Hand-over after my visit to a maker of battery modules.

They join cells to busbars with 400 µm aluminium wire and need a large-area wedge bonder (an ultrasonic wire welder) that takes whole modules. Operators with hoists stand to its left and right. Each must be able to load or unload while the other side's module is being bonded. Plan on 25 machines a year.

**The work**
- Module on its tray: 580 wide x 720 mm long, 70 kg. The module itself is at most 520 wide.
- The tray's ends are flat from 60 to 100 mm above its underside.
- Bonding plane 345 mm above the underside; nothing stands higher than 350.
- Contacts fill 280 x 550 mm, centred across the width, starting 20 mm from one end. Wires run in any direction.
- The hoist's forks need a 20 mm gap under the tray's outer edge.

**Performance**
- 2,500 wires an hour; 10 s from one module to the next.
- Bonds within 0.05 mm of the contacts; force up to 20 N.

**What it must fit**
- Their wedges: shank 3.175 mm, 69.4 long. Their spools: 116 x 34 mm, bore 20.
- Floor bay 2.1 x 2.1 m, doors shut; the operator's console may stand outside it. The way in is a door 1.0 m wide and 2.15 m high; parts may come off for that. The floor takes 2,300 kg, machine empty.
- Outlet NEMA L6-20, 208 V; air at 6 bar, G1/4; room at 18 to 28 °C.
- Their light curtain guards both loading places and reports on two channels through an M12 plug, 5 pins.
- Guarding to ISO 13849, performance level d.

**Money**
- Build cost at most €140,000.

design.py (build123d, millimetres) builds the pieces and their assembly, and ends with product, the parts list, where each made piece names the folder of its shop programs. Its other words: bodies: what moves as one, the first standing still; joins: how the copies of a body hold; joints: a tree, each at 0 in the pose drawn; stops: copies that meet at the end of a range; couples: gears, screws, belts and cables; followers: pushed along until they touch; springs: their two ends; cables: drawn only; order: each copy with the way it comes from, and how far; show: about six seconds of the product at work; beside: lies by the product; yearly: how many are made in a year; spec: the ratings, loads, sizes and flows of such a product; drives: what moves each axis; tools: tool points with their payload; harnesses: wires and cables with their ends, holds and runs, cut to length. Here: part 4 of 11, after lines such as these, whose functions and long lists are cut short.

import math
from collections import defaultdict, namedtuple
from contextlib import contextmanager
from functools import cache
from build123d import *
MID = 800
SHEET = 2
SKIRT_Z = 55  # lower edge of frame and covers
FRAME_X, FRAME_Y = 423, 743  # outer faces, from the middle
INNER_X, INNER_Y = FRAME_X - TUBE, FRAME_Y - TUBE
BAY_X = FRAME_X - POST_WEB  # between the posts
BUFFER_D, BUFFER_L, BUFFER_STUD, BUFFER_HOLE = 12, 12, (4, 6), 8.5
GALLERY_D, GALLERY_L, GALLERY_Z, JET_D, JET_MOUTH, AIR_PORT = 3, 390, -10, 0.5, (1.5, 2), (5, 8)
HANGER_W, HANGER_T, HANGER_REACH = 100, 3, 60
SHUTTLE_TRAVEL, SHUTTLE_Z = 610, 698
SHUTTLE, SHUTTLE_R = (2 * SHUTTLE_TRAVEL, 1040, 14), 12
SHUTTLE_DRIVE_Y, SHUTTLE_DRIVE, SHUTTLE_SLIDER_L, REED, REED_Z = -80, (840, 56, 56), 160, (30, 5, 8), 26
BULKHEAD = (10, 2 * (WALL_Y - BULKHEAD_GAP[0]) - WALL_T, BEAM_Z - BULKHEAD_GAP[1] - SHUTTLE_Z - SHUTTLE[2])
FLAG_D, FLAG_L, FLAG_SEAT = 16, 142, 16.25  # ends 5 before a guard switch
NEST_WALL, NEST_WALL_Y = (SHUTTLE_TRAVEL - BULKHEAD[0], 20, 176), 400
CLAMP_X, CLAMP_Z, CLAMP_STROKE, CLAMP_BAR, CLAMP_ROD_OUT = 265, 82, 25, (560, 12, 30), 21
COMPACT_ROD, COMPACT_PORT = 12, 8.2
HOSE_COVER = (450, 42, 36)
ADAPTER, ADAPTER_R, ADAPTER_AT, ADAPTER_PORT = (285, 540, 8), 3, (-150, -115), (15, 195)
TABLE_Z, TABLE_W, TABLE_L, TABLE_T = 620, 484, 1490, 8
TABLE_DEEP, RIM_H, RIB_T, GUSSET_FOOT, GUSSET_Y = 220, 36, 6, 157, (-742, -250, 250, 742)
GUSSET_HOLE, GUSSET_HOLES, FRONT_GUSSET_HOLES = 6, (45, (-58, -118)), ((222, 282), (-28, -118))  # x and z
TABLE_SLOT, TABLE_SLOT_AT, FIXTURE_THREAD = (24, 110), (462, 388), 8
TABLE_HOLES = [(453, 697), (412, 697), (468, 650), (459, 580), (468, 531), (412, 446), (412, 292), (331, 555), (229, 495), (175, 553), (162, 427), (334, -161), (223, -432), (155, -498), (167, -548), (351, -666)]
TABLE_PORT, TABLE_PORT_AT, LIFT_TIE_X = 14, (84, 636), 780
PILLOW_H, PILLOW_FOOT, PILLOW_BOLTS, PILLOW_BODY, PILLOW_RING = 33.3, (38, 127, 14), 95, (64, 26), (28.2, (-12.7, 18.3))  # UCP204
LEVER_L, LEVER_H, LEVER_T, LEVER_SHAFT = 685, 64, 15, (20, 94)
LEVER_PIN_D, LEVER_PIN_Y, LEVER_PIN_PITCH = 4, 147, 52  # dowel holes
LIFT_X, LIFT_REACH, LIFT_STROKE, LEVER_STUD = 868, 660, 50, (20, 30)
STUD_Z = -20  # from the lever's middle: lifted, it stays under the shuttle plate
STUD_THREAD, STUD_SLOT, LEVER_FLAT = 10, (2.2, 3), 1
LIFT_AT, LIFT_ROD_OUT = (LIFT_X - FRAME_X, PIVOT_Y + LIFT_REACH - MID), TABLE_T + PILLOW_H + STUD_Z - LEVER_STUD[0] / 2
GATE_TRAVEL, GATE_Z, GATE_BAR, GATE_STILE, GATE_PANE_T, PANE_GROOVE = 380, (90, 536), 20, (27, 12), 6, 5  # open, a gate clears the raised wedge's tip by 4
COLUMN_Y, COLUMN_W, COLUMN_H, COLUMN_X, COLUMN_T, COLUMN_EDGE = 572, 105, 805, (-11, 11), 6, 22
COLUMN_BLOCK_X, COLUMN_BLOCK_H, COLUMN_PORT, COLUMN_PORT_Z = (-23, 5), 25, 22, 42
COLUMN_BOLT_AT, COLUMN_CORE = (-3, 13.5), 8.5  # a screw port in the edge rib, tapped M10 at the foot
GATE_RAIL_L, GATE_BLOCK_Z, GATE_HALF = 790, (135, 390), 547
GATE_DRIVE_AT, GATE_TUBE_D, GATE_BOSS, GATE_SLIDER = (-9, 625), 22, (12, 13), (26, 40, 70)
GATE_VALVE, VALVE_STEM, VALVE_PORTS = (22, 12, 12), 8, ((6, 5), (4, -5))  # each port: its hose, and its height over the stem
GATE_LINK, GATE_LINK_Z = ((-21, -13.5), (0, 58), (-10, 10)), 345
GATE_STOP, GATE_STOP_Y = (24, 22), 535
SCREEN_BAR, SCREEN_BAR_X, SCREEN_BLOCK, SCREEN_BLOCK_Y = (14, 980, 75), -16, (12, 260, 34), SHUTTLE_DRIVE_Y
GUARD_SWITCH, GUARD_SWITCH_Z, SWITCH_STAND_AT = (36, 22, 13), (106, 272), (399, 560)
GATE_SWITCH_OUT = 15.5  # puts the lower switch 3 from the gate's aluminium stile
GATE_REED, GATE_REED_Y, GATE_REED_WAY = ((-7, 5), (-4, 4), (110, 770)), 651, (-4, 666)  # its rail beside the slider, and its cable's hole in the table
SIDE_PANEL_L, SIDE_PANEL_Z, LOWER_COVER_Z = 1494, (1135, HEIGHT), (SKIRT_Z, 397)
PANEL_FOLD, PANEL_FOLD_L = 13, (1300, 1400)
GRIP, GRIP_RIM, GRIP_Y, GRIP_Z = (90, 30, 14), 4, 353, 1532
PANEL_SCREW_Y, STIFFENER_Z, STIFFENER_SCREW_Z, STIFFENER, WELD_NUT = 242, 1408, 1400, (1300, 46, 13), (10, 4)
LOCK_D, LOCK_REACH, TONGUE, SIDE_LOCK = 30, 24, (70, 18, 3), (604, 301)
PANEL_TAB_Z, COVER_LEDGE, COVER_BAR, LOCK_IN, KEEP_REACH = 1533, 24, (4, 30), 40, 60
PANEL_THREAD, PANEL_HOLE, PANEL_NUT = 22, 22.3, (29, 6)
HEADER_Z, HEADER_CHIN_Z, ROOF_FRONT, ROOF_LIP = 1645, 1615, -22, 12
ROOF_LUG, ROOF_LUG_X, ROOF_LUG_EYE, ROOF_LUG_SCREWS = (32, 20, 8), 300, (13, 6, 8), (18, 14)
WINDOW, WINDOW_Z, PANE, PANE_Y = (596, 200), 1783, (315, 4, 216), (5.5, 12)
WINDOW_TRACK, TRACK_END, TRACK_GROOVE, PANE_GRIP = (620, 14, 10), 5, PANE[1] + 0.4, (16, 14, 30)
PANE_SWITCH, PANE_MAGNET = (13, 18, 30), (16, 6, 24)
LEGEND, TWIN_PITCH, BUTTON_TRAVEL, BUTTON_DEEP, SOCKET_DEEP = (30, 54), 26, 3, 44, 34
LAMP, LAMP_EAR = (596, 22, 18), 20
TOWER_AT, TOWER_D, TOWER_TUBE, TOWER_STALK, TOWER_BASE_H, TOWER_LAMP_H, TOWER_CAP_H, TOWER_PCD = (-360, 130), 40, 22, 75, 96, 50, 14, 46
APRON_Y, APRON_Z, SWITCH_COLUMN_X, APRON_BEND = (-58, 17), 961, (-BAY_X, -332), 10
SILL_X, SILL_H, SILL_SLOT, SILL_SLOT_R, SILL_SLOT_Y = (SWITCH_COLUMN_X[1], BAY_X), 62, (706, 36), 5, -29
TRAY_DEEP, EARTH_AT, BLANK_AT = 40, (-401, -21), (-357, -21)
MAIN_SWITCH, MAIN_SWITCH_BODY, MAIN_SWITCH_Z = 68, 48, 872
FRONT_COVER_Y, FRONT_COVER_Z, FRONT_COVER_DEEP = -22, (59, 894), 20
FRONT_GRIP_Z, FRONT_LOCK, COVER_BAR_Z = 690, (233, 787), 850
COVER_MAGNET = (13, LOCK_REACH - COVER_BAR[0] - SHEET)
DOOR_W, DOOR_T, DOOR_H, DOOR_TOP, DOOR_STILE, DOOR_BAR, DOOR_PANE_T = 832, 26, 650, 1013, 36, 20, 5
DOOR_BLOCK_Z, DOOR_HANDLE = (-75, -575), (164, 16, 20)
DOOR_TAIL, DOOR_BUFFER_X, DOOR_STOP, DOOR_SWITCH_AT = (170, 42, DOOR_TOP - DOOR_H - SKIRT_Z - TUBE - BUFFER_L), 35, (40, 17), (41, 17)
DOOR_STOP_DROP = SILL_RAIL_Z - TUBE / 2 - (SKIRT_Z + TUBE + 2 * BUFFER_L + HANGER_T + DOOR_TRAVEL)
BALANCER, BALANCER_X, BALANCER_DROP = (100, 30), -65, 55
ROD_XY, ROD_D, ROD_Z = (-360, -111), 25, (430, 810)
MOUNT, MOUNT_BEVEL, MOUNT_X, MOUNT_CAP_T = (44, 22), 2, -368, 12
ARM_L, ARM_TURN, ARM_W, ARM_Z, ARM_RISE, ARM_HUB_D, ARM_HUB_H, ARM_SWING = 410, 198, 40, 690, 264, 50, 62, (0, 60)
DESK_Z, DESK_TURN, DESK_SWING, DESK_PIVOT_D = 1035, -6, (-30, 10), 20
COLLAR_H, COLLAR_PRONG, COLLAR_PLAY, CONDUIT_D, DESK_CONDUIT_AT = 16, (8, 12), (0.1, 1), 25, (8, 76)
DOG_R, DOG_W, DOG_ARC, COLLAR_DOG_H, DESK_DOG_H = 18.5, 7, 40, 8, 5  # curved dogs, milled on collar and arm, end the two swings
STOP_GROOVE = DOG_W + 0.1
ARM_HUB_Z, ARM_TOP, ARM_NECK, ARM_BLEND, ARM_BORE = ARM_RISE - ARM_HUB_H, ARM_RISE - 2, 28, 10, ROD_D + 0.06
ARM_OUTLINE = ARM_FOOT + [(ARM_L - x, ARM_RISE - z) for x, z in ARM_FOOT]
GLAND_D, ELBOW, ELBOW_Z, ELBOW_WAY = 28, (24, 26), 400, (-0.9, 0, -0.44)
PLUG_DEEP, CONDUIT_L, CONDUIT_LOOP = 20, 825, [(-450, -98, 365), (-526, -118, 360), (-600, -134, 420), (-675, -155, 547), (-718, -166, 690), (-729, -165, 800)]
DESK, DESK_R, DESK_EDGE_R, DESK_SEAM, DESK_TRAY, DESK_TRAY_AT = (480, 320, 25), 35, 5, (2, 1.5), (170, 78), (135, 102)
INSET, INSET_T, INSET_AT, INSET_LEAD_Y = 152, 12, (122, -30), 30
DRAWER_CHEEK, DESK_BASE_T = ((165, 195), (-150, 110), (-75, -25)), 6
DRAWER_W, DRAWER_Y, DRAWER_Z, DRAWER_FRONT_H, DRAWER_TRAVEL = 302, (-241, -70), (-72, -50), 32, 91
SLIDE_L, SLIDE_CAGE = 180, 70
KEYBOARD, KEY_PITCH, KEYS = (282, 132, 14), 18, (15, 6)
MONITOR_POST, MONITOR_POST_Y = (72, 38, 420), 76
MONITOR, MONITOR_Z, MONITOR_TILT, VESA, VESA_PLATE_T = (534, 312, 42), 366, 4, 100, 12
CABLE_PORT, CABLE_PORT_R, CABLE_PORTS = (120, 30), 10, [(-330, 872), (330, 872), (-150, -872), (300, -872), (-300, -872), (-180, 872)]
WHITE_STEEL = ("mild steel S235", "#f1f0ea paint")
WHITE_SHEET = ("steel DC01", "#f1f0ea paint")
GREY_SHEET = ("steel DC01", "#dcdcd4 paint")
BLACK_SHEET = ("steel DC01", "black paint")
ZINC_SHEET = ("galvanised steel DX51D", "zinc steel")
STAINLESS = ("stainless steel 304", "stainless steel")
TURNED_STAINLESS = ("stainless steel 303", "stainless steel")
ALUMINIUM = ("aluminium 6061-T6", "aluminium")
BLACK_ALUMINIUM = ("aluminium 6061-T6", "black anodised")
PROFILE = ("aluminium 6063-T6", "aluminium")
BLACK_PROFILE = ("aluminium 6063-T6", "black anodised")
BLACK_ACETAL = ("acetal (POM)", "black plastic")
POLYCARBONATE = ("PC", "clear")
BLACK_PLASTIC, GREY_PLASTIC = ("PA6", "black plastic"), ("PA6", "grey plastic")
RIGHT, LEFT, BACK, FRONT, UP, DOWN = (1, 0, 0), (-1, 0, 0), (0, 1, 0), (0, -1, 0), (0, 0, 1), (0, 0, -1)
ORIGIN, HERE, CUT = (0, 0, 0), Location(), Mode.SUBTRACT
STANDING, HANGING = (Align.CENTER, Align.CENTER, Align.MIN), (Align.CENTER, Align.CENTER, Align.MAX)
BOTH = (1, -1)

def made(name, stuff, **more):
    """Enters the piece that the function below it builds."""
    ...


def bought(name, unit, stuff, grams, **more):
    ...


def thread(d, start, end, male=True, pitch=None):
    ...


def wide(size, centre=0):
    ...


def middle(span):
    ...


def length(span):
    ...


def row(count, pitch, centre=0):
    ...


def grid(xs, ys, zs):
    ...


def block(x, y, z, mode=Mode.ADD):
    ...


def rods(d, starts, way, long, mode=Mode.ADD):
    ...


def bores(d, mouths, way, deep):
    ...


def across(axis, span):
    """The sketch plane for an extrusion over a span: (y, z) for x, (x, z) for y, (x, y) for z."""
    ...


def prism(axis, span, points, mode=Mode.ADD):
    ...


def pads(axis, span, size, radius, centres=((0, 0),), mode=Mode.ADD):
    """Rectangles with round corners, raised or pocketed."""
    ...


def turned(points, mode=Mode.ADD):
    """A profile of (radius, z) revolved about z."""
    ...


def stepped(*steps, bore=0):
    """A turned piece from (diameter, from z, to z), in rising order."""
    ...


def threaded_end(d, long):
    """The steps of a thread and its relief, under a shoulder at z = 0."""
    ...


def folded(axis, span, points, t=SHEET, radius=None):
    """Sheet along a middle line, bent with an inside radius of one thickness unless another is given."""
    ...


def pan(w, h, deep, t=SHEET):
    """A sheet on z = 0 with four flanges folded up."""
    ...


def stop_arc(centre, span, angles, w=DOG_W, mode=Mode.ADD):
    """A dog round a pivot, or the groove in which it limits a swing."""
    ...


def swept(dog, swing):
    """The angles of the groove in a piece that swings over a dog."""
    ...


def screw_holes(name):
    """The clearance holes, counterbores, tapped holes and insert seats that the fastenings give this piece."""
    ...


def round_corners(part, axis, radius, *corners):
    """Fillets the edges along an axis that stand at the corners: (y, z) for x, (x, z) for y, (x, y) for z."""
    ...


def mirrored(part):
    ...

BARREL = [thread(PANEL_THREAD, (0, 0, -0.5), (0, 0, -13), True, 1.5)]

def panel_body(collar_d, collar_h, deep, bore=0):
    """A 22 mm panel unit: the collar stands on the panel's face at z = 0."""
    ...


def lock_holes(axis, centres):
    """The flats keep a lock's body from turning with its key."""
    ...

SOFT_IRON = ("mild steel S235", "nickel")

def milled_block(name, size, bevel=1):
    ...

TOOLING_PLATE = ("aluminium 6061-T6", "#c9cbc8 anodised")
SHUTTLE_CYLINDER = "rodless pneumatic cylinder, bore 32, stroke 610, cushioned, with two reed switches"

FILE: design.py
@bought("Shuttle piston", SHUTTLE_CYLINDER, ("aluminium", "aluminium"), 600)
def make_shuttle_piston():
    broad, high = SHUTTLE_DRIVE[1:]
    with BuildPart() as piston:
        rods(31.9, [(-SHUTTLE_SLIDER_L / 2, 0, high / 2)], RIGHT, SHUTTLE_SLIDER_L)
        block(wide(SHUTTLE_SLIDER_L), wide(10), (high / 2, high + 1))
        block(wide(SHUTTLE_SLIDER_L), wide(broad), (high + 1, SHUTTLE_Z - TABLE_Z))
        screw_holes("Shuttle piston")
    return piston.part


@made("Nest wall", TOOLING_PLATE)
def make_nest_wall():
    with BuildPart() as wall:
        Box(*NEST_WALL, align=STANDING)
        bores(COMPACT_ROD + 2, grid(wide(2 * CLAMP_X), -NEST_WALL[1] / 2, CLAMP_Z), BACK, NEST_WALL[1])
        screw_holes("Nest wall")
    return wall.part


FLAG_AT = (SWITCH_STAND_AT[1] - GUARD_SWITCH[2] / 2, TABLE_Z + GUARD_SWITCH_Z[1] - SHUTTLE_Z - SHUTTLE[2])


@made("Bulkhead", TOOLING_PLATE)
def make_bulkhead():
    """Stands between the two nests' walls. At each end of the stroke it shuts the opening under a Y beam"""
    with BuildPart() as bulkhead:
        Box(*BULKHEAD, align=STANDING)
        bores(FLAG_SEAT, [(-BULKHEAD[0] / 2, *FLAG_AT)], RIGHT, BULKHEAD[0])
        screw_holes("Bulkhead")
    return bulkhead.part


@made("Bulkhead flag", SOFT_IRON)
def make_bulkhead_flag():
    """The steel target of the upper guard switches"""
    with BuildPart() as flag:
        stepped((FLAG_D, *wide(FLAG_L)))
    return flag.part


@made("Clamp bar", TOOLING_PLATE)
def make_clamp_bar():
    with BuildPart() as bar:
        Box(*CLAMP_BAR)
        screw_holes("Clamp bar")
    return bar.part


@made("Hose cover", STAINLESS)
def make_hose_cover():
    """Lies on the wall's top, and reaches over its outer face."""
    long, out, drop = HOSE_COVER
    with BuildPart() as cover:
        folded("x", wide(long), [(-NEST_WALL[1] / 2, SHEET / 2), (out, SHEET / 2), (out, -drop)])
        screw_holes("Hose cover")
    return cover.part


@made("Adapter plate", TOOLING_PLATE)
def make_adapter_plate():
    with BuildPart() as plate:
        pads("z", (0, ADAPTER[2]), ADAPTER[:2], ADAPTER_R)
        bores(AIR_PORT[0], [(*ADAPTER_PORT, 0)], UP, ADAPTER[2])
        screw_holes("Adapter plate")
    return plate.part


@bought("Push-in fitting", "push-in fitting M5 for 6 mm tube", ("brass", "#2f7fd0 plastic"), 5, threads=[thread(5, ORIGIN, (0, 0, -4))])
def make_push_in_fitting():
    with BuildPart() as fitting:
        stepped((5, -4, 0), (11, 0, 16), (8, 16, 18), (12, 18, 20), bore=2.5)
        bores(6, [(0, 0, 20)], DOWN, 14)
    return fitting.part


# ---------------------------------------------------------------- Side tables and levers

@made("Right table top", WHITE_STEEL)
def make_right_table_top():
    with BuildPart() as top:
        block((0, TABLE_W), wide(TABLE_L), (-TABLE_T, 0))
        pads("z", (-TABLE_T, 0), TABLE_SLOT, 4, [TABLE_SLOT_AT], CUT)
        bores(FIXTURE_THREAD, [(*at, 0) for at in TABLE_HOLES], DOWN, TABLE_T)
        bores(TABLE_PORT, [(*at, 0) for at in (TABLE_PORT_AT, (TABLE_PORT_AT[0], -TABLE_PORT_AT[1]), LIFT_AT)], DOWN, TABLE_T)
        screw_holes("Right table top")
    return top.part


@made("Left table top", WHITE_STEEL)
def make_left_table_top():
    return mirrored(make_right_table_top())


@made("Table back", WHITE_STEEL)
def make_table_back():
    with BuildPart() as back:
        block((0, RIB_T), wide(TABLE_L), (-TABLE_DEEP, -TABLE_T))
        screw_holes("Table back")
    return back.part

@made("Table gusset", WHITE_STEEL)
def make_table_gusset():
    tip = TABLE_W - RIB_T
    with BuildPart() as gusset:
        prism("y", wide(RIB_T), [(RIB_T, -TABLE_T), (tip, -TABLE_T), (tip, -RIM_H), (GUSSET_FOOT, -TABLE_DEEP), (RIB_T, -TABLE_DEEP)])
        bores(GUSSET_HOLE, grid(GUSSET_HOLES[0], -RIB_T / 2, GUSSET_HOLES[1]), BACK, RIB_T)
    return gusset.part


@made("Right front gusset", WHITE_STEEL)
def make_right_front_gusset():
    with BuildPart() as gusset:
        add(make_table_gusset())
        bores(GUSSET_HOLE, grid(FRONT_GUSSET_HOLES[0], -RIB_T / 2, FRONT_GUSSET_HOLES[1]), BACK, RIB_T)
    return gusset.part


@made("Table rim", WHITE_STEEL)
def make_table_rim():
    with BuildPart() as rim:
        block((TABLE_W - RIB_T, TABLE_W), wide(TABLE_L), (-RIM_H, -TABLE_T))
    return rim.part


PILLOW = "pillow block bearing UCP204, bore 20, 12.8 kN"


@bought("Pillow block", PILLOW, ("cast iron", "#1f4468 paint"), 540)
def make_pillow_block():
    """The shaft runs along x."""
    (d, broad), (foot_w, foot_l, foot_t) = PILLOW_BODY, PILLOW_FOOT
    with BuildPart() as housing:
        rods(d, [(-broad / 2, 0, PILLOW_H)], RIGHT, broad)
        fillet(housing.edges().filter_by(GeomType.CIRCLE), 4)
        pads("z", (0, foot_t), (foot_w, foot_l), 9)
        prism("x", wide(broad - 10), [(-0.58 * d, foot_t), (0.58 * d, foot_t), (0.48 * d, PILLOW_H), (-0.48 * d, PILLOW_H)])
        rods(6, [(0, 0, PILLOW_H)], (0, -1, 1), d / 2 + 8)  # grease nipple
        bores(PILLOW_RING[0] + 0.1, [(-broad / 2, 0, PILLOW_H)], RIGHT, broad)
        for s in BOTH:
            bores(42, [(s * broad / 2, 0, PILLOW_H)], (-s, 0, 0), 4)  # seals
        screw_holes("Pillow block")
    return housing.part


@bought("Pillow ring", PILLOW, ("bearing steel", "ground steel"), 90)
def make_pillow_ring():
    with BuildPart() as ring:
        stepped((PILLOW_RING[0], *PILLOW_RING[1]), bore=LEVER_SHAFT[0])
        screw_holes("Pillow ring")
    return ring.part


@made("Lever shaft", TURNED_STAINLESS)
def make_lever_shaft():
    d, long = LEVER_SHAFT
    with BuildPart() as shaft:
        stepped((d - 0.02, -long, 0))
        chamfer(shaft.edges().filter_by(GeomType.CIRCLE), 1)
        block((d / 2 - LEVER_FLAT, d), wide(d), (-LEVER_T, 0), CUT)  # flat for the lever's set screw
    return shaft.part


@made("Lever", ALUMINIUM, threads=[thread(STUD_THREAD, (-LEVER_T / 2, LIFT_REACH, STUD_Z), (LEVER_T / 2, LIFT_REACH, STUD_Z), False)])
def make_lever():
    with BuildPart() as lever:
        block(wide(LEVER_T), (0, LEVER_L), wide(LEVER_H))
        rods(LEVER_H, [(-LEVER_T / 2, 0, 0)], RIGHT, LEVER_T)
        bores(LEVER_SHAFT[0], [(-LEVER_T / 2, 0, 0)], RIGHT, LEVER_T)
        bores(STUD_THREAD, [(-LEVER_T / 2, LIFT_REACH, STUD_Z)], RIGHT, LEVER_T)
        bores(LEVER_PIN_D, grid(-LEVER_T / 2, LEVER_PIN_Y, wide(LEVER_PIN_PITCH)), RIGHT, LEVER_T)
        screw_holes("Lever")
    return lever.part


@made("Lever stud", TURNED_STAINLESS, threads=[thread(STUD_THREAD, ORIGIN, (0, 0, -LEVER_T))])
def make_lever_stud():
    d, long = LEVER_STUD
    with BuildPart() as stud:
        stepped(*threaded_end(STUD_THREAD, LEVER_T), (d, 0, long))
        block(wide(STUD_SLOT[0]), wide(d), (long - STUD_SLOT[1], long), CUT)
    return stud.part


# ---------------------------------------------------------------- Gates

def gate_column(name, sy):
    """y = 0 is the edge that carries the rail, z = 0 half its height."""
    x = COLUMN_X
    with BuildPart() as column:
        block((x[1] - COLUMN_T, x[1]), (0, COLUMN_W), wide(COLUMN_H))
        block(x, (0, COLUMN_EDGE), wide(COLUMN_H))
        bores(COLUMN_CORE, [(*COLUMN_BOLT_AT, -COLUMN_H / 2)], UP, COLUMN_H)
        bores(COLUMN_PORT, [(x[1], GATE_DRIVE_AT[1] - COLUMN_Y, sy * (COLUMN_PORT_Z - COLUMN_H / 2))], LEFT, COLUMN_T)  # for the air fitting
        screw_holes(name)
    return column.part


@made("Right gate column", PROFILE)
def make_right_gate_column():
    """Right and left as seen from the table."""
    return gate_column("Right gate column", 1)


@made("Left gate column", PROFILE)
def make_left_gate_column():
    return gate_column("Left gate column", -1)


@made("Column block", ALUMINIUM)
def make_column_block():
    with BuildPart() as end:
        block(COLUMN_BLOCK_X, wide(2 * (GATE_DRIVE_AT[1] - COLUMN_Y - COLUMN_EDGE)), (0, COLUMN_BLOCK_H))
        screw_holes("Column block")
    return end.part


GATE_CYLINDER = "magnetically coupled rodless pneumatic cylinder, bore 20"


@bought("Gate cylinder", GATE_CYLINDER, STAINLESS, 480)
def make_gate_cylinder():
    with BuildPart() as barrel:
        stepped((GATE_TUBE_D, *wide(COLUMN_H - 2 * COLUMN_BLOCK_H)))
        rods(GATE_BOSS[0], [(0, 0, COLUMN_PORT_Z - COLUMN_H / 2)], RIGHT, GATE_BOSS[1])  # air lifts the gate, and its weight lowers it
        screw_holes("Gate cylinder")
    return barrel.part


@bought("Holding valve", "pilot-operated check valve with exhaust throttle, M5, for 6 mm tube, pilot 4 mm", ("brass", "nickel"), 22, threads=[thread(AIR_PORT[0], ORIGIN, (0, 0, -4))])
def make_holding_valve():
    """Screwed into a gate cylinder's port. It lets air out only under pilot pressure, and then through its throttle."""
    with BuildPart() as valve:
        stepped((AIR_PORT[0], -4, 0), (GATE_BOSS[0], 0, VALVE_STEM))
        pads("z", (VALVE_STEM, VALVE_STEM + GATE_VALVE[2]), GATE_VALVE[:2], 5)
        for hose, x in VALVE_PORTS:
            bores(hose, [(x, 0, VALVE_STEM + GATE_VALVE[2])], DOWN, GATE_VALVE[2] - 2)
    return valve.part


@bought("Gate slider", GATE_CYLINDER, ("aluminium", "aluminium"), 260)
def make_gate_slider():
    with BuildPart() as slider:
        Box(*GATE_SLIDER)
        Cylinder(GATE_TUBE_D / 2 + 0.05, GATE_SLIDER[2], mode=CUT)
        screw_holes("Gate slider")
    return slider.part


@bought("Gate reed switch", "reed switch for cylinders, 24 V, plug M8, in a self-adhesive sensor rail 12 x 8 x 660", ("aluminium", "aluminium"), 75)
def make_gate_reed_switch():
    """The switch is clamped at the top, where the slider's magnets close it over the last 10 of the lift; its lead runs down in the rail to the plug"""
    x, y, z = GATE_REED
    with BuildPart() as rail:
        block(x, y, z)
        block((x[0] - 1, x[0]), wide(REED[1]), wide(REED[0], COLUMN_H - COLUMN_BLOCK_H - GATE_SLIDER[2] / 2))
    return rail.part


@made("Gate link", ALUMINIUM)
def make_gate_link():
    x, y, z = GATE_LINK
    with BuildPart() as link:
        block(x, y, z)
        block((x[0], 3), (y[1] - 6, y[1]), z)
        screw_holes("Gate link")
    return link.part


@made("Gate stile", ALUMINIUM)
def make_gate_stile():
    with BuildPart() as stile:
        block(wide(GATE_STILE[0]), (0, GATE_STILE[1]), wide(length(GATE_Z)))
        screw_holes("Gate stile")
    return stile.part


def glazing_bar(name, long, deep, high, pane):
    """Along x, standing on z = 0, with the pane's groove in its top."""
    with BuildPart() as bar:
        Box(long, deep, high, align=STANDING)
        fillet(bar.edges().filter_by(Axis.X), 1.5)
        block(wide(long), wide(pane + 0.2), (high - PANE_GROOVE, high), CUT)
        screw_holes(name)
    return bar.part


@made("Gate bar", PROFILE)
def make_gate_bar():
    return glazing_bar("Gate bar", 2 * GATE_HALF, GATE_BAR, GATE_BAR, GATE_PANE_T)


@made("Gate pane", POLYCARBONATE)
def make_gate_pane():
    with BuildPart() as pane:
        Box(GATE_PANE_T, 2 * GATE_HALF, length(GATE_Z) - 2 * (GATE_BAR - PANE_GROOVE))
    return pane.part


@made("Gate stop", BLACK_ACETAL)
def make_gate_stop():
    return milled_block("Gate stop", (*GATE_STOP, GATE_Z[0]), 2)


@made("Screen bar", BLACK_ALUMINIUM)
def make_screen_bar():
    with BuildPart() as bar:
        Box(*SCREEN_BAR, align=STANDING)
        screw_holes("Screen bar")
    return bar.part


@made("Screen block", ALUMINIUM)
def make_screen_block():
    return milled_block("Screen block", SCREEN_BLOCK)


@made("Switch stand", BLACK_SHEET)
def make_switch_stand():
    with BuildPart() as stand:
        folded("x", wide(GUARD_SWITCH[0] + 4), [(-30, HANGER_T / 2), (HANGER_T / 2, HANGER_T / 2), (HANGER_T / 2, GUARD_SWITCH_Z[1] + 15)], HANGER_T)
        block(wide(GUARD_SWITCH[0] + 2 * GATE_SWITCH_OUT), (0, HANGER_T), wide(GUARD_SWITCH[1], GUARD_SWITCH_Z[0]))
        screw_holes("Switch stand")
    return stand.part


# ---------------------------------------------------------------- Covers

@made("Side panel", ("stainless steel 304", "#8b8578 brushed stainless steel"))
def make_side_panel():
    """Its inner face lies on x = 0. It hangs on the roof rail by its upper fold; the lower one stiffens it, and shuts the slot beside the Y beam."""
    top, bend = length(SIDE_PANEL_Z), 2 * SHEET
    with BuildPart() as panel:
        block((0, SHEET), wide(SIDE_PANEL_L), (bend, top - bend))
        for z, long in zip((SHEET / 2, top - SHEET / 2), PANEL_FOLD_L):
            folded("y", wide(long), [(-PANEL_FOLD, z), (SHEET / 2, z), (SHEET / 2, top / 2)])
        for y in wide(2 * GRIP_Y):
            block((0, SHEET), wide(GRIP[0], y), wide(GRIP[1], GRIP_Z - SIDE_PANEL_Z[0]), CUT)
        screw_holes("Side panel")
    return panel.part


@made("Panel stiffener", STAINLESS)
def make_panel_stiffener():
    long, high, deep = STIFFENER
    with BuildPart() as channel:
        folded("y", wide(long), [(-deep, -high / 2), (-SHEET / 2, -high / 2), (-SHEET / 2, high / 2), (-deep, high / 2)])
        screw_holes("Panel stiffener")
    return channel.part


@bought("Weld nut", "hexagon weld nut DIN 929 M5, stainless", STAINLESS, 1.7)
def make_weld_nut():
    flats, high = WELD_NUT
    with BuildPart() as nut:
        with BuildSketch():
            RegularPolygon(flats / 2, 6, major_radius=False)
        extrude(amount=high)
        screw_holes("Weld nut")
    return nut.part


@made("Lower cover", GREY_SHEET)
def make_lower_cover():
    with BuildPart() as cover:
        block((0, SHEET), wide(SIDE_PANEL_L), (0, length(LOWER_COVER_Z)))
        lock_holes("x", [(y, SIDE_LOCK[1] - SKIRT_Z) for y in wide(2 * SIDE_LOCK[0])])
    return cover.part


@made("Cover ledge", GREY_SHEET)
def make_cover_ledge():
    """Stiffens the lower cover, and stands it on the base rail."""
    with BuildPart() as ledge:
        folded("y", wide(2 * INNER_Y - 4), [(-COVER_LEDGE, SHEET / 2), (-SHEET / 2, SHEET / 2), (-SHEET / 2, COVER_LEDGE)])
    return ledge.part


@made("Roof", WHITE_SHEET)
def make_roof():
    front = ROOF_FRONT + SHEET / 2
    with BuildPart() as roof:
        folded("x", wide(2 * BAY_X - 1), [(front, SHEET - ROOF_LIP), (front, SHEET / 2), (MID + FRAME_Y, SHEET / 2)])
        for s in BOTH:  # room for the side panels' folds
            block((s * (FRAME_X - PANEL_FOLD - 0.5), s * FRAME_X), wide(PANEL_FOLD_L[1] + 1, MID), (0, SHEET), CUT)
        bores(TOWER_TUBE - 4, [(*TOWER_AT, 0)], UP, SHEET)
        screw_holes("Roof")
    return roof.part


@made("Roof lug", BLACK_ALUMINIUM)
def make_roof_lug():
    """A hinge eye at the roof's front edge, y = 0."""
    (w, deep, t), (d, bore, high) = ROOF_LUG, ROOF_LUG_EYE
    with BuildPart() as lug:
        with BuildSketch(across("x", wide(w))):
            with Locations((-d / 2, 0)):
                Rectangle(deep + d / 2, t, align=Align.MIN)
            with Locations((0, high)):
                Circle(d / 2)
                Circle(bore / 2, mode=CUT)
        extrude(amount=w)
        round_corners(lug, "x", 3.5, (d / 2, t))
        screw_holes("Roof lug")
    return lug.part


@made("Window track", PROFILE)
def make_window_track():
    long, deep, high = WINDOW_TRACK
    with BuildPart() as track:
        block(wide(long), (SHEET, SHEET + deep), (PANE_GROOVE - high, PANE_GROOVE))
        for y in PANE_Y:
            block(wide(long - 2 * TRACK_END), wide(TRACK_GROOVE, y), (0, PANE_GROOVE), CUT)
        for x in wide(long - 2 * TRACK_END - TRACK_GROOVE):  # the cutter runs out, so that the panes stop on flat faces
            block(wide(TRACK_GROOVE, x), (SHEET, SHEET + deep), (0, PANE_GROOVE), CUT)
    return track.part


@made("Window pane", POLYCARBONATE)
def make_window_pane():
    with BuildPart() as pane:
        Box(*PANE)
    return pane.part


@made("Pane grip", ("ABS", "black plastic"))
def make_pane_grip():
    with BuildPart() as grip:
        pads("y", (-PANE_GRIP[1], 0), PANE_GRIP[::2], 4)
    return grip.part


@bought("Pane switch", "coded magnetic guard switch, self-adhesive, 24 V, 2 channels", ("PBT-GF30", "black plastic"), 20)
def make_pane_switch():
    with BuildPart() as switch:
        pads("y", (0, PANE_SWITCH[1]), PANE_SWITCH[::2], 2)
    return switch.part


@bought("Pane magnet", "coded magnet for a guard switch, self-adhesive", ("PBT-GF30", "black plastic"), 6)
def make_pane_magnet():
    with BuildPart() as magnet:
        pads("y", (0, PANE_MAGNET[1]), PANE_MAGNET[::2], 2)
    return magnet.part


def panel_plunger(bore, *steps):
    """The moving part of a panel unit: a stem in its bore, then (diameter, from z, to z)."""
    stepped((bore - 0.1, -8, steps[0][1]), *steps)


STOP_BUTTON = "emergency stop button 22 mm, mushroom 40, twist to release, 2 NC"


@bought("Stop body", STOP_BUTTON, ("PA6", "yellow plastic"), 45, threads=BARREL)
def make_stop_body():
    with BuildPart() as body:
        panel_body(36, 8, BUTTON_DEEP, 14)
    return body.part


@bought("Stop mushroom", STOP_BUTTON, ("PA6", "#d8342a plastic"), 15)
def make_stop_mushroom():
    with BuildPart() as knob:
        panel_plunger(14, (30, 8 + BUTTON_TRAVEL, 24), (40, 24, 42))
        fillet(knob.edges().sort_by(Axis.Z)[-1], 5)
    return knob.part


KEY_SWITCH = "key selector switch 22 mm, 2 positions"


@bought("Key switch", KEY_SWITCH, BLACK_PLASTIC, 55, threads=BARREL)
def make_key_switch():
    with BuildPart() as body:
        panel_body(30, 16, BUTTON_DEEP, 12)
        pads("z", (0, 2), LEGEND, 3, [(0, LEGEND[1] / 2 - 16)])  # legend holder
    return body.part


@bought("Key", KEY_SWITCH, ("brass", "nickel"), 15)
def make_key():
    with BuildPart() as key:
        panel_plunger(12, (18, 16.1, 18))
        block(wide(2), wide(8), (18, 26))
        pads("x", wide(2), (22, 20), 8, [(0, 34)])
    return key.part


START_BUTTON = "twin push button 22 mm, on and off"


@bought("Start body", START_BUTTON, GREY_PLASTIC, 40, threads=BARREL)
def make_start_body():
    with BuildPart() as body:
        panel_body(26, 10, BUTTON_DEEP)
        pads("z", (0, 10), (30, 55), 14)
        pads("z", (0, 2), LEGEND, 3, [(0, LEGEND[1] / 2 - 4)])
        bores(8, grid(0, wide(TWIN_PITCH), 10), DOWN, 9)
    return body.part


@bought("Start key", START_BUTTON, ("PA6", "white plastic"), 3)
def make_start_key():
    with BuildPart() as key:
        stepped((7.9, 5, 10 + BUTTON_TRAVEL), (20, 10 + BUTTON_TRAVEL, 16))
    return key.part


@bought("Data socket", "panel socket 22 mm, USB-A", BLACK_PLASTIC, 18, threads=BARREL)
def make_data_socket():
    with BuildPart() as socket:
        panel_body(30, 4, SOCKET_DEEP)
        block(wide(12.5), wide(5.1), (-8, 4), CUT)  # USB-A
    return socket.part


SMALL_BARREL = [thread(8, (0, 0, -0.5), (0, 0, -10))]


@bought("Lamp knob", "dimmer for the work lamp, bush M8, with knob", ("PA6", "dark grey plastic"), 12, threads=SMALL_BARREL)
def make_lamp_knob():
    with BuildPart() as knob:
        stepped((8, -10, 0), (14, 0, 3), (11, 3, 12))
    return knob.part


@bought("Earth socket", "ESD bonding point, 4 mm socket, bush M8", ("brass", "nickel"), 8, threads=SMALL_BARREL)
def make_earth_socket():
    with BuildPart() as socket:
        stepped((8, -10, 0), (14, 0, 2), (10, 2, 6))
        bores(4, [(0, 0, 6)], DOWN, 14)
    return socket.part


@bought("Blanking plug", "snap-in blanking plug 12", BLACK_PLASTIC, 1)
def make_blanking_plug():
    with BuildPart() as plug:
        turned([(0, 1.5), (7.5, 1), (7.5, 0), (5.95, 0), (5.95, -SHEET), (6.4, -SHEET), (5.7, -7), (5, -7), (5, 0), (0, 0)])
    return plug.part


@bought("Work lamp", "LED machine lamp 596 long, 24 V 10 W", ("PC", "white plastic"), 220)
def make_work_lamp():
    with BuildPart() as lamp:
        Box(*LAMP, align=HANGING)
        fillet(lamp.edges().filter_by(Axis.X).group_by(Axis.Z)[0], 4)
        Box(LAMP[0] + 2 * LAMP_EAR, LAMP[1], SHEET, align=HANGING)
        screw_holes("Work lamp")
    return lamp.part


TOWER = "signal tower 40 mm, green, amber and red LED, 24 V 5 W"


@bought("Tower base", TOWER, ("PC", "black plastic"), 160)
def make_tower_base():
    top = TOWER_STALK + TOWER_BASE_H
    with BuildPart() as base:
        stepped((TOWER_PCD + 12, 0, 4), (30, 4, 18), (TOWER_TUBE, 18, TOWER_STALK), (TOWER_D, TOWER_STALK, top), bore=TOWER_TUBE - 4)
        for z in row(3, 12, TOWER_STALK + 18):
            stepped((TOWER_D + 6, z - 3, z + 3), bore=TOWER_D - 2)
        stepped((TOWER_TUBE, 0, 4))  # carries the M12 plug
        screw_holes("Tower base")
    return base.part


@cache
def make_tower_lamp():
    with BuildPart() as lamp:
        stepped((TOWER_D - 2, 0, 2), (TOWER_D, 2, TOWER_LAMP_H), bore=TOWER_D - 6)
    return lamp.part


@bought("Tower cap", TOWER, ("PC", "black plastic"), 10)
def make_tower_cap():
    with BuildPart() as cap:
        stepped((TOWER_D, 0, TOWER_CAP_H))
        fillet(cap.edges().sort_by(Axis.Z)[-1], 3)
    return cap.part


# ---------------------------------------------------------------- Apron and front cover

def apron_line(low):
    """The middle line of a sheet that runs up the apron's front and over its top, which is z = 0."""
    return [(APRON_Y[0] + SHEET / 2, low), (APRON_Y[0] + SHEET / 2, -SHEET / 2), (APRON_Y[1], -SHEET / 2)]


def apron_cheek(name, low):
    with BuildPart() as cheek:
        block(wide(SHEET), (APRON_Y[0] + SHEET, APRON_Y[1]), (low, -SHEET))
        fillet(cheek.edges().filter_by(Axis.X).group_by(Axis.Y)[0], APRON_BEND - SHEET)
        screw_holes(name)
    return cheek.part


@made("Switch column", WHITE_SHEET)
def make_switch_column():
    with BuildPart() as column:
        folded("x", SWITCH_COLUMN_X, apron_line(SKIRT_Z - APRON_Z), radius=APRON_BEND - SHEET)
        bores(MAIN_SWITCH_BODY + 1, [(middle(SWITCH_COLUMN_X), APRON_Y[0], MAIN_SWITCH_Z - APRON_Z)], BACK, SHEET)
        bores(PANEL_HOLE, [(MOUNT_X, APRON_Y[0], ELBOW_Z - APRON_Z)], BACK, SHEET)
        bores(8.2, [(*EARTH_AT, 0)], DOWN, SHEET)
        bores(12, [(*BLANK_AT, 0)], DOWN, SHEET)
        screw_holes("Switch column")
    return column.part


@made("Outer column cheek", WHITE_SHEET)
def make_outer_column_cheek():
    return apron_cheek("Outer column cheek", SKIRT_Z - APRON_Z)


@made("Inner column cheek", WHITE_SHEET)
def make_inner_column_cheek():
    return apron_cheek("Inner column cheek", SKIRT_Z - APRON_Z)


@made("Sill", WHITE_SHEET)
def make_sill():
    low = SHEET / 2 - SILL_H
    with BuildPart() as sill:
        folded("x", SILL_X, [(FRONT_COVER_Y + FRONT_COVER_DEEP, low), *apron_line(low)], radius=APRON_BEND - SHEET)
        pads("z", (-SHEET, 0), SILL_SLOT, SILL_SLOT_R, [(middle(SILL_X), SILL_SLOT_Y)], CUT)
    return sill.part


@made("Sill cheek", WHITE_SHEET)
def make_sill_cheek():
    return apron_cheek("Sill cheek", SHEET - SILL_H)


@made("Sill tray", WHITE_SHEET)
def make_sill_tray():
    front, back = wide(SILL_SLOT[1] + SHEET, SILL_SLOT_Y)
    with BuildPart() as tray:
        folded("x", (SILL_X[0], SILL_X[1] - SHEET), [(front, -SHEET - 0.3), (front, -TRAY_DEEP), (back, -TRAY_DEEP), (back, -SHEET)])
    return tray.part


@made("Lock bar", WHITE_STEEL)
def make_lock_bar():
    with BuildPart() as bar:
        Box(length(SILL_X) - COVER_BAR[0], *COVER_BAR)
    return bar.part


@made("Cover bar", WHITE_STEEL)
def make_cover_bar():
    with BuildPart() as bar:
        add(make_lock_bar())
        screw_holes("Cover bar")
    return bar.part


@made("Apron strap", WHITE_STEEL)
def make_apron_strap():
    with BuildPart() as strap:
        block((-COVER_BAR[0], 0), (FRONT_COVER_Y + FRONT_COVER_DEEP, APRON_Y[1]), (SKIRT_Z - APRON_Z, SHEET - SILL_H))
        screw_holes("Apron strap")
    return strap.part


ISOLATOR = "main switch 3 pole 25 A, red and yellow, lockable, front mounted"


@bought("Main switch", ISOLATOR, ("PA6", "#f0c419 plastic"), 160)
def make_main_switch():
    with BuildPart() as switch:
        pads("z", (0, 5), (MAIN_SWITCH, MAIN_SWITCH), 4)
        stepped((MAIN_SWITCH_BODY, -55, 0), (MAIN_SWITCH - 6, 0, 22))
        bores(10, [(0, 0, 22)], DOWN, 30)
        with Locations((0, 0, 14)), PolarLocations(MAIN_SWITCH / 2 - 3, 3, 45):
            Cylinder(4.5, 12, rotation=(0, 90, 0), mode=CUT)  # for padlocks
        screw_holes("Main switch")
    return switch.part


@bought("Main switch knob", ISOLATOR, ("PA6", "#d8343c plastic"), 25)
def make_main_switch_knob():
    with BuildPart() as knob:
        stepped((9.9, -6, 22.1), (MAIN_SWITCH - 8, 22.1, 30))
        bores(MAIN_SWITCH - 20, [(0, 0, 30)], DOWN, 4)
        pads("z", (26, 44), (MAIN_SWITCH - 18, 15), 4)
    return knob.part


@bought("Cover magnet", "deep pot magnet 13 x 18, 30 N", ("steel", "zinc steel"), 18)
def make_cover_magnet():
    """Keeps the unlocked front cover upright"""
    with BuildPart() as magnet:
        stepped((COVER_MAGNET[0], 0, COVER_MAGNET[1]))
    return magnet.part


@made("Front cover", GREY_SHEET)
def make_front_cover():
    """Lies on its face; y runs down the machine."""
    centre = middle(FRONT_COVER_Z)
    with BuildPart() as cover:
        pan(length(SILL_X) - 4, length(FRONT_COVER_Z), FRONT_COVER_DEEP)
        block(wide(GRIP[0]), wide(GRIP[1], centre - FRONT_GRIP_Z), (0, SHEET), CUT)
        lock_holes("z", [(x, centre - FRONT_LOCK[1]) for x in wide(2 * FRONT_LOCK[0])])
        screw_holes("Front cover")
    return cover.part


# ---------------------------------------------------------------- Front door

@made("Door stile", BLACK_PROFILE)
def make_door_stile():
    """The right one; turned over, the left one."""
    with BuildPart() as stile:
        block((-DOOR_STILE, 0), (-DOOR_T, 0), wide(DOOR_H))
        fillet(stile.edges().filter_by(Axis.Z).group_by(Axis.X)[-1], 2)
        block((-DOOR_STILE, PANE_GROOVE - DOOR_STILE), wide(DOOR_PANE_T + 0.2, -DOOR_T / 2), wide(DOOR_H), CUT)
        screw_holes("Door stile")
    return stile.part


@made("Door top bar", BLACK_PROFILE)
def make_door_top_bar():
    return glazing_bar("Door top bar", DOOR_W - 2 * DOOR_STILE, DOOR_T, DOOR_BAR, DOOR_PANE_T)


@made("Door bottom bar", BLACK_PROFILE)
def make_door_bottom_bar():
    return glazing_bar("Door bottom bar", DOOR_W - 2 * DOOR_STILE, DOOR_T, DOOR_BAR, DOOR_PANE_T)


@made("Door pane", POLYCARBONATE)
def make_door_pane():
    with BuildPart() as pane:
        Box(DOOR_W - 2 * (DOOR_STILE - PANE_GROOVE) - 0.4, DOOR_PANE_T, DOOR_H - 2 * (DOOR_BAR - PANE_GROOVE))
    return pane.part


@made("Door handle", BLACK_PROFILE)
def make_door_handle():
    long, out, high = DOOR_HANDLE
    with BuildPart() as handle:
        block(wide(long), (-out, 0), wide(high))
        fillet(handle.edges().filter_by(Axis.X).group_by(Axis.Y)[0], 3)
        bores(8, grid(-long / 2, -out / 2 + 1, wide(high + 1)), RIGHT, long)  # finger grooves
        screw_holes("Door handle")
    return handle.part


@made("Door tail", ZINC_SHEET)
def make_door_tail():
    """Hangs from the door's lower edge; its foot takes the balancer's cord and meets the buffers."""
    low = HANGER_T / 2 - DOOR_TAIL[2]
    with BuildPart() as tail:
        folded("x", wide(DOOR_TAIL[0]), [(HANGER_T / 2, DOOR_BAR - 4), (HANGER_T / 2, low), (DOOR_TAIL[1], low)], HANGER_T)
        screw_holes("Door tail")
    return tail.part


@made("Door stop", ZINC_SHEET)
def make_door_stop():
    """Hangs under the sill rail."""
    t, low, (w, back), (x, z) = HANGER_T, HANGER_T / 2 - DOOR_STOP_DROP, DOOR_STOP, DOOR_SWITCH_AT
    with BuildPart() as stop:
        folded("x", wide(w), [(-14, -t / 2), (back, -t / 2), (back, low), (-10, low)], t)
        block((0, x + GUARD_SWITCH[0] / 2), wide(t, back), wide(GUARD_SWITCH[1] - 4, z - DOOR_STOP_DROP))  # ear for the guard switch
        bores(BUFFER_STUD[0], [(0, 0, -DOOR_STOP_DROP)], UP, t)
        screw_holes("Door stop")
    return stop.part


SPRING_BALANCER = "spring balancer 95 N, cord 800, with friction brake of 20 N"  # the door weighs 93 N


@bought("Balancer case", SPRING_BALANCER, ZINC_SHEET, 620)
def make_balancer_case():
    d, broad = BALANCER
    with BuildPart() as case:
        Box(d + 36, broad, HANGER_T, align=HANGING)
        Box(d + 6, broad, d + 8, align=HANGING)
        block(wide(d + 2), wide(broad - 4), (-d - 8, -HANGER_T), CUT)
        rods(10, [(0, -broad / 2, -BALANCER_DROP)], BACK, broad)
        screw_holes("Balancer case")
    return case.part


@bought("Balancer drum", SPRING_BALANCER, BLACK_PLASTIC, 580)
def make_balancer_drum():
    with BuildPart() as drum:
        stepped((BALANCER[0], *wide(BALANCER[1] - 4.4)), bore=10.1)
    return drum.part


# ---------------------------------------------------------------- Console

@made("Console mount", BLACK_PROFILE)
def make_console_mount():
    return milled_block("Console mount", (*MOUNT, length(ROD_Z)), MOUNT_BEVEL)


def mount_cap(name):
    """The rod's axis is the origin."""
    x, back = MOUNT_X - ROD_XY[0], APRON_Y[0] - ROD_XY[1]
    left, right = wide(MOUNT[0], x)
    with BuildPart() as cap:
        with BuildSketch() as outline:
            Polygon((left, back), (left, back - MOUNT[1]), (-MOUNT[0] / 2, 0), (MOUNT[0] / 2, 0), (right, back - MOUNT[1]), (right, back), align=None)
            Circle(MOUNT[0] / 2 + 1)
            fillet(outline.vertices().filter_by_position(Axis.Y, 1, MOUNT[0] / 2), 10)
        extrude(outline.sketch, amount=MOUNT_CAP_T)
        screw_holes(name)
    return cap.part


@made("Lower mount cap", BLACK_ALUMINIUM)
def make_lower_mount_cap():
    return mount_cap("Lower mount cap")


@made("Upper mount cap", BLACK_ALUMINIUM)
def make_upper_mount_cap():
    return mount_cap("Upper mount cap")


@bought("Conduit elbow", "angled hybrid plug and socket M22 for corrugated conduit", BLACK_PLASTIC, 30, threads=BARREL)
def make_conduit_elbow():
    """The conduit leaves along x."""
    with BuildPart() as elbow:
        stepped((PANEL_THREAD, -13, 0), (GLAND_D + 2, 0, ELBOW[0] + GLAND_D / 2 + 1))
        rods(GLAND_D, [(0, 0, ELBOW[0])], RIGHT, ELBOW[1])
    return elbow.part


@bought("Conduit plug", "straight hybrid plug and socket M22 for corrugated conduit", BLACK_PLASTIC, 20, threads=BARREL)
def make_conduit_plug():
    with BuildPart() as plug:
        stepped((PANEL_THREAD - 3, -PLUG_DEEP, -13), (PANEL_THREAD, -13, 0), (GLAND_D, 0, ELBOW[1]))
    return plug.part


@made("Console rod", TURNED_STAINLESS)
def make_console_rod():
    with BuildPart() as rod:
        stepped((ROD_D, 0, length(ROD_Z)))
        screw_holes("Console rod")
    return rod.part


ARM_GROOVE = ((0, 0), (0, COLLAR_DOG_H + 1), swept(wide(DOG_ARC, 180), ARM_SWING))
ARM_DOG = ((ARM_L, 0), (ARM_RISE, ARM_RISE + DESK_DOG_H), wide(DOG_ARC, DESK_TURN - ARM_TURN))


@made("Arm collar", BLACK_ALUMINIUM)
def make_arm_collar():
    """Its fork straddles the console mount, which takes the torque when the arm meets the dog"""
    r, face, (prong, reach) = ARM_HUB_D / 2, APRON_Y[0] - MOUNT[1] - ROD_XY[1], COLLAR_PRONG
    gap = wide(MOUNT[0] + 2 * COLLAR_PLAY[0], MOUNT_X - ROD_XY[0])
    left, right, tip = gap[0] - prong, r, face + reach
    with BuildPart() as collar:
        with BuildSketch() as outline:
            with BuildLine():
                CenterArc((0, 0), r, 0, -160)
                Polyline(polar(r, -160), (left, face - prong), (left, tip), (right, tip), (right, 0))
            make_face()
        extrude(outline.sketch, amount=COLLAR_H, dir=DOWN)
        pads("z", (-COLLAR_H, 0), (length(gap), 4 * reach), 3.5, [(middle(gap), face - COLLAR_PLAY[1] + 2 * reach)], CUT)
        stop_arc((0, 0), (0, COLLAR_DOG_H), wide(DOG_ARC, ARM_TURN - 180))
        bores(ROD_D + 0.05, [ORIGIN], DOWN, COLLAR_H)
        screw_holes("Arm collar")
    return collar.part

@made("Console arm", ("aluminium 6061-T6", "black paint"))
def make_console_arm():
    with BuildPart() as arm:
        with BuildSketch() as plan:
            Rectangle(ARM_L, ARM_W, align=(Align.MIN, Align.CENTER))
            with Locations((0, 0), (ARM_L, 0)):
                Circle(ARM_HUB_D / 2)
            fillet([corner for corner in plan.vertices() if abs(corner.Y) > 1], ARM_BLEND)
        extrude(plan.sketch, amount=ARM_TOP)
        prism("y", wide(2 * ARM_HUB_D), ARM_OUTLINE, Mode.INTERSECT)
        round_corners(arm, "y", ARM_BLEND, *ARM_OUTLINE[::4])
        rods(ARM_HUB_D, [(ARM_L, 0, ARM_TOP)], UP, ARM_RISE - ARM_TOP)
        bores(ARM_BORE, [ORIGIN], UP, ARM_HUB_H)
        bores(DESK_PIVOT_D, [(ARM_L, 0, ARM_HUB_Z)], UP, ARM_HUB_H)
        stop_arc(*ARM_GROOVE, STOP_GROOVE, CUT)
        stop_arc(*ARM_DOG)
    return arm.part


@made("Desk pivot", TURNED_STAINLESS)
def make_desk_pivot():
    with BuildPart() as pivot:
        stepped((DESK_PIVOT_D + 12, -ARM_HUB_H - 5, -ARM_HUB_H - 0.1), (DESK_PIVOT_D - 0.06, -ARM_HUB_H - 0.1, 0))
        screw_holes("Desk pivot")
    return pivot.part


@made("Desk base", BLACK_ALUMINIUM)
def make_desk_base():
    x, y, _ = DRAWER_CHEEK
    with BuildPart() as base:
        block(wide(2 * x[1]), y, (0, DESK_BASE_T))
        stop_arc((0, 0), (0, DESK_BASE_T), swept(wide(DOG_ARC), DESK_SWING), STOP_GROOVE, CUT)
        bores(PANEL_HOLE, [(*DESK_CONDUIT_AT, 0)], UP, DESK_BASE_T)
        screw_holes("Desk base")
    return base.part


@made("Right drawer cheek", BLACK_ALUMINIUM)
def make_right_drawer_cheek():
    with BuildPart() as cheek:
        block(*DRAWER_CHEEK)
        screw_holes("Right drawer cheek")
    return cheek.part


@made("Left drawer cheek", BLACK_ALUMINIUM)
def make_left_drawer_cheek():
    return mirrored(make_right_drawer_cheek())


@made("Desk", BLACK_ACETAL)
def make_desk():
    w, deep, t = DESK
    with BuildPart() as desk:
        pads("z", (-t, 0), (w, deep), DESK_R)
        fillet(desk.edges().filter_by(Plane.XY), DESK_EDGE_R)
        with BuildSketch(Plane.XY.offset(-(t + DESK_SEAM[0]) / 2)) as seam:
            RectangleRounded(w + 2, deep + 2, DESK_R)
            RectangleRounded(w - 2 * DESK_SEAM[1], deep - 2 * DESK_SEAM[1], DESK_R - DESK_SEAM[1], mode=CUT)
        extrude(seam.sketch, amount=DESK_SEAM[0], mode=CUT)
        pads("z", (-INSET_T, 0), DESK_TRAY, 14, [(s * DESK_TRAY_AT[0], DESK_TRAY_AT[1]) for s in BOTH], CUT)
        pads("z", (-INSET_T, 0), (INSET + 0.4, INSET + 0.4), 5, [(s * INSET_AT[0], INSET_AT[1]) for s in BOTH], CUT)
        bores(CONDUIT_D, [(*DESK_CONDUIT_AT, 0), *grid(wide(2 * INSET_AT[0]), INSET_LEAD_Y, 0)], DOWN, t)
        screw_holes("Desk")
    return desk.part


@bought("Keypad", "stainless panel keypad, 30 keys, with hub, USB 5 V", STAINLESS, 420)
def make_keypad():
    with BuildPart() as keypad:
        pads("z", (-INSET_T, 0), (INSET, INSET), 5)
        rods(15, grid(row(6, 21), row(5, 24), 0), UP, 3)
        screw_holes("Keypad")
    return keypad.part


@bought("Trackball", "stainless panel trackball 38 mm, 3 keys, USB 5 V", STAINLESS, 480)
def make_trackball():
    with BuildPart() as trackball:
        with Locations((0, -8, -4)):
            Sphere(19)
        block(wide(INSET), wide(INSET), (-30, 0), CUT)
        pads("z", (-INSET_T, 0), (INSET, INSET), 5)
        rods(54, [(0, -8, 0)], UP, 4)
        rods(15, [(-42, 26, 0), (0, 44, 0), (42, 26, 0)], UP, 3)
        screw_holes("Trackball")
    return trackball.part


DRAWER_SLIDE = "miniature ball bearing drawer slide, 14 x 22, with end stops"


@bought("Slide channel", DRAWER_SLIDE, ("steel", "zinc steel"), 110)
def make_slide_channel():
    """Along y from its front end; x = 0 lies on the cheek."""
    with BuildPart() as channel:
        block((-10, 0), (0, SLIDE_L), wide(length(DRAWER_Z)))
        block((-8.1, -4.9), (2, 2 + SLIDE_CAGE + DRAWER_TRAVEL), wide(18.2), CUT)
        block((-10, -4.9), (0, SLIDE_L), wide(12.2), CUT)
        block((-10, -1.8), (0, SLIDE_L), wide(9), CUT)  # room for the screw heads
        screw_holes("Slide channel")
    return channel.part


@bought("Slide runner", DRAWER_SLIDE, ("steel", "zinc steel"), 70)
def make_slide_runner():
    with BuildPart() as runner:
        block((DRAWER_W / 2 - DRAWER_CHEEK[0][0], -8), (DRAWER_Y[0] - DRAWER_CHEEK[1][0] + 4, 2 + SLIDE_CAGE), wide(12))
        block((-8, -5), (2, 2 + SLIDE_CAGE), wide(18))
        screw_holes("Slide runner")
    return runner.part


@made("Drawer", STAINLESS)
def make_drawer():
    edge, (low, top) = (DRAWER_W - SHEET) / 2, DRAWER_Z
    with BuildPart() as drawer:
        folded("y", DRAWER_Y, [(-edge, top), (-edge, low + SHEET / 2), (edge, low + SHEET / 2), (edge, top)])
        screw_holes("Drawer")
    return drawer.part


@made("Drawer front", STAINLESS)
def make_drawer_front():
    with BuildPart() as front:
        pads("y", (-SHEET, 0), (2 * DRAWER_CHEEK[0][0] + 4, DRAWER_FRONT_H), 2)
    return front.part


@bought("Keyboard", "compact keyboard 282 x 132, USB 5 V", ("ABS", "black plastic"), 400)
def make_keyboard():
    w, deep, high = KEYBOARD
    with BuildPart() as keyboard:
        pads("z", (0, high), (w, deep), 5)
        with Locations(*grid(row(KEYS[0], KEY_PITCH), row(KEYS[1], KEY_PITCH + 2), high)):
            Box(KEY_PITCH - 4, KEY_PITCH - 3, 6, align=STANDING)
        screw_holes("Keyboard")
    return keyboard.part


@made("Monitor post", BLACK_PROFILE)
def make_monitor_post():
    w, deep, high = MONITOR_POST
    with BuildPart() as post:
        pads("z", (0, high), (w, deep), 4)
        pads("z", (0, high), (w - 28, deep - 10), 3, mode=CUT)
        screw_holes("Monitor post")
    return post.part


@made("Monitor plate", BLACK_ALUMINIUM)
def make_monitor_plate():
    """A wedge between the post, at y = 0, and the tilted monitor."""
    half = VESA / 2 + 10
    lean = half * math.tan(math.radians(MONITOR_TILT))
    with BuildPart() as plate:
        prism("x", wide(2 * half), [(0, -half), (0, half), (lean - VESA_PLATE_T, half), (-lean - VESA_PLATE_T, -half)])
        screw_holes("Monitor plate")  # VESA 100
    return plate.part


@bought("Monitor", "24 inch monitor, VESA 100, 230 V 25 W", ("ABS", "#17181a plastic"), 3400)
def make_monitor():
    """The middle of its mounting face is the origin."""
    w, h, deep = MONITOR
    with BuildPart() as monitor:
        pads("y", (-deep, 16 - deep), (w, h), 4)
        pads("y", (16 - deep, 0), (0.6 * w, 0.6 * h), 20)
        block(wide(w - 14), (-deep, 1 - deep), (18 - h / 2, h / 2 - 7), CUT)
        screw_holes("Monitor")
    return monitor.part


# ---------------------------------------------------------------- Rear cabinet

def cable_port(span, grown, centres=((0, 0),), mode=Mode.ADD):
    pads("z", span, [size + 2 * grown for size in CABLE_PORT], CABLE_PORT_R + grown, centres, mode)
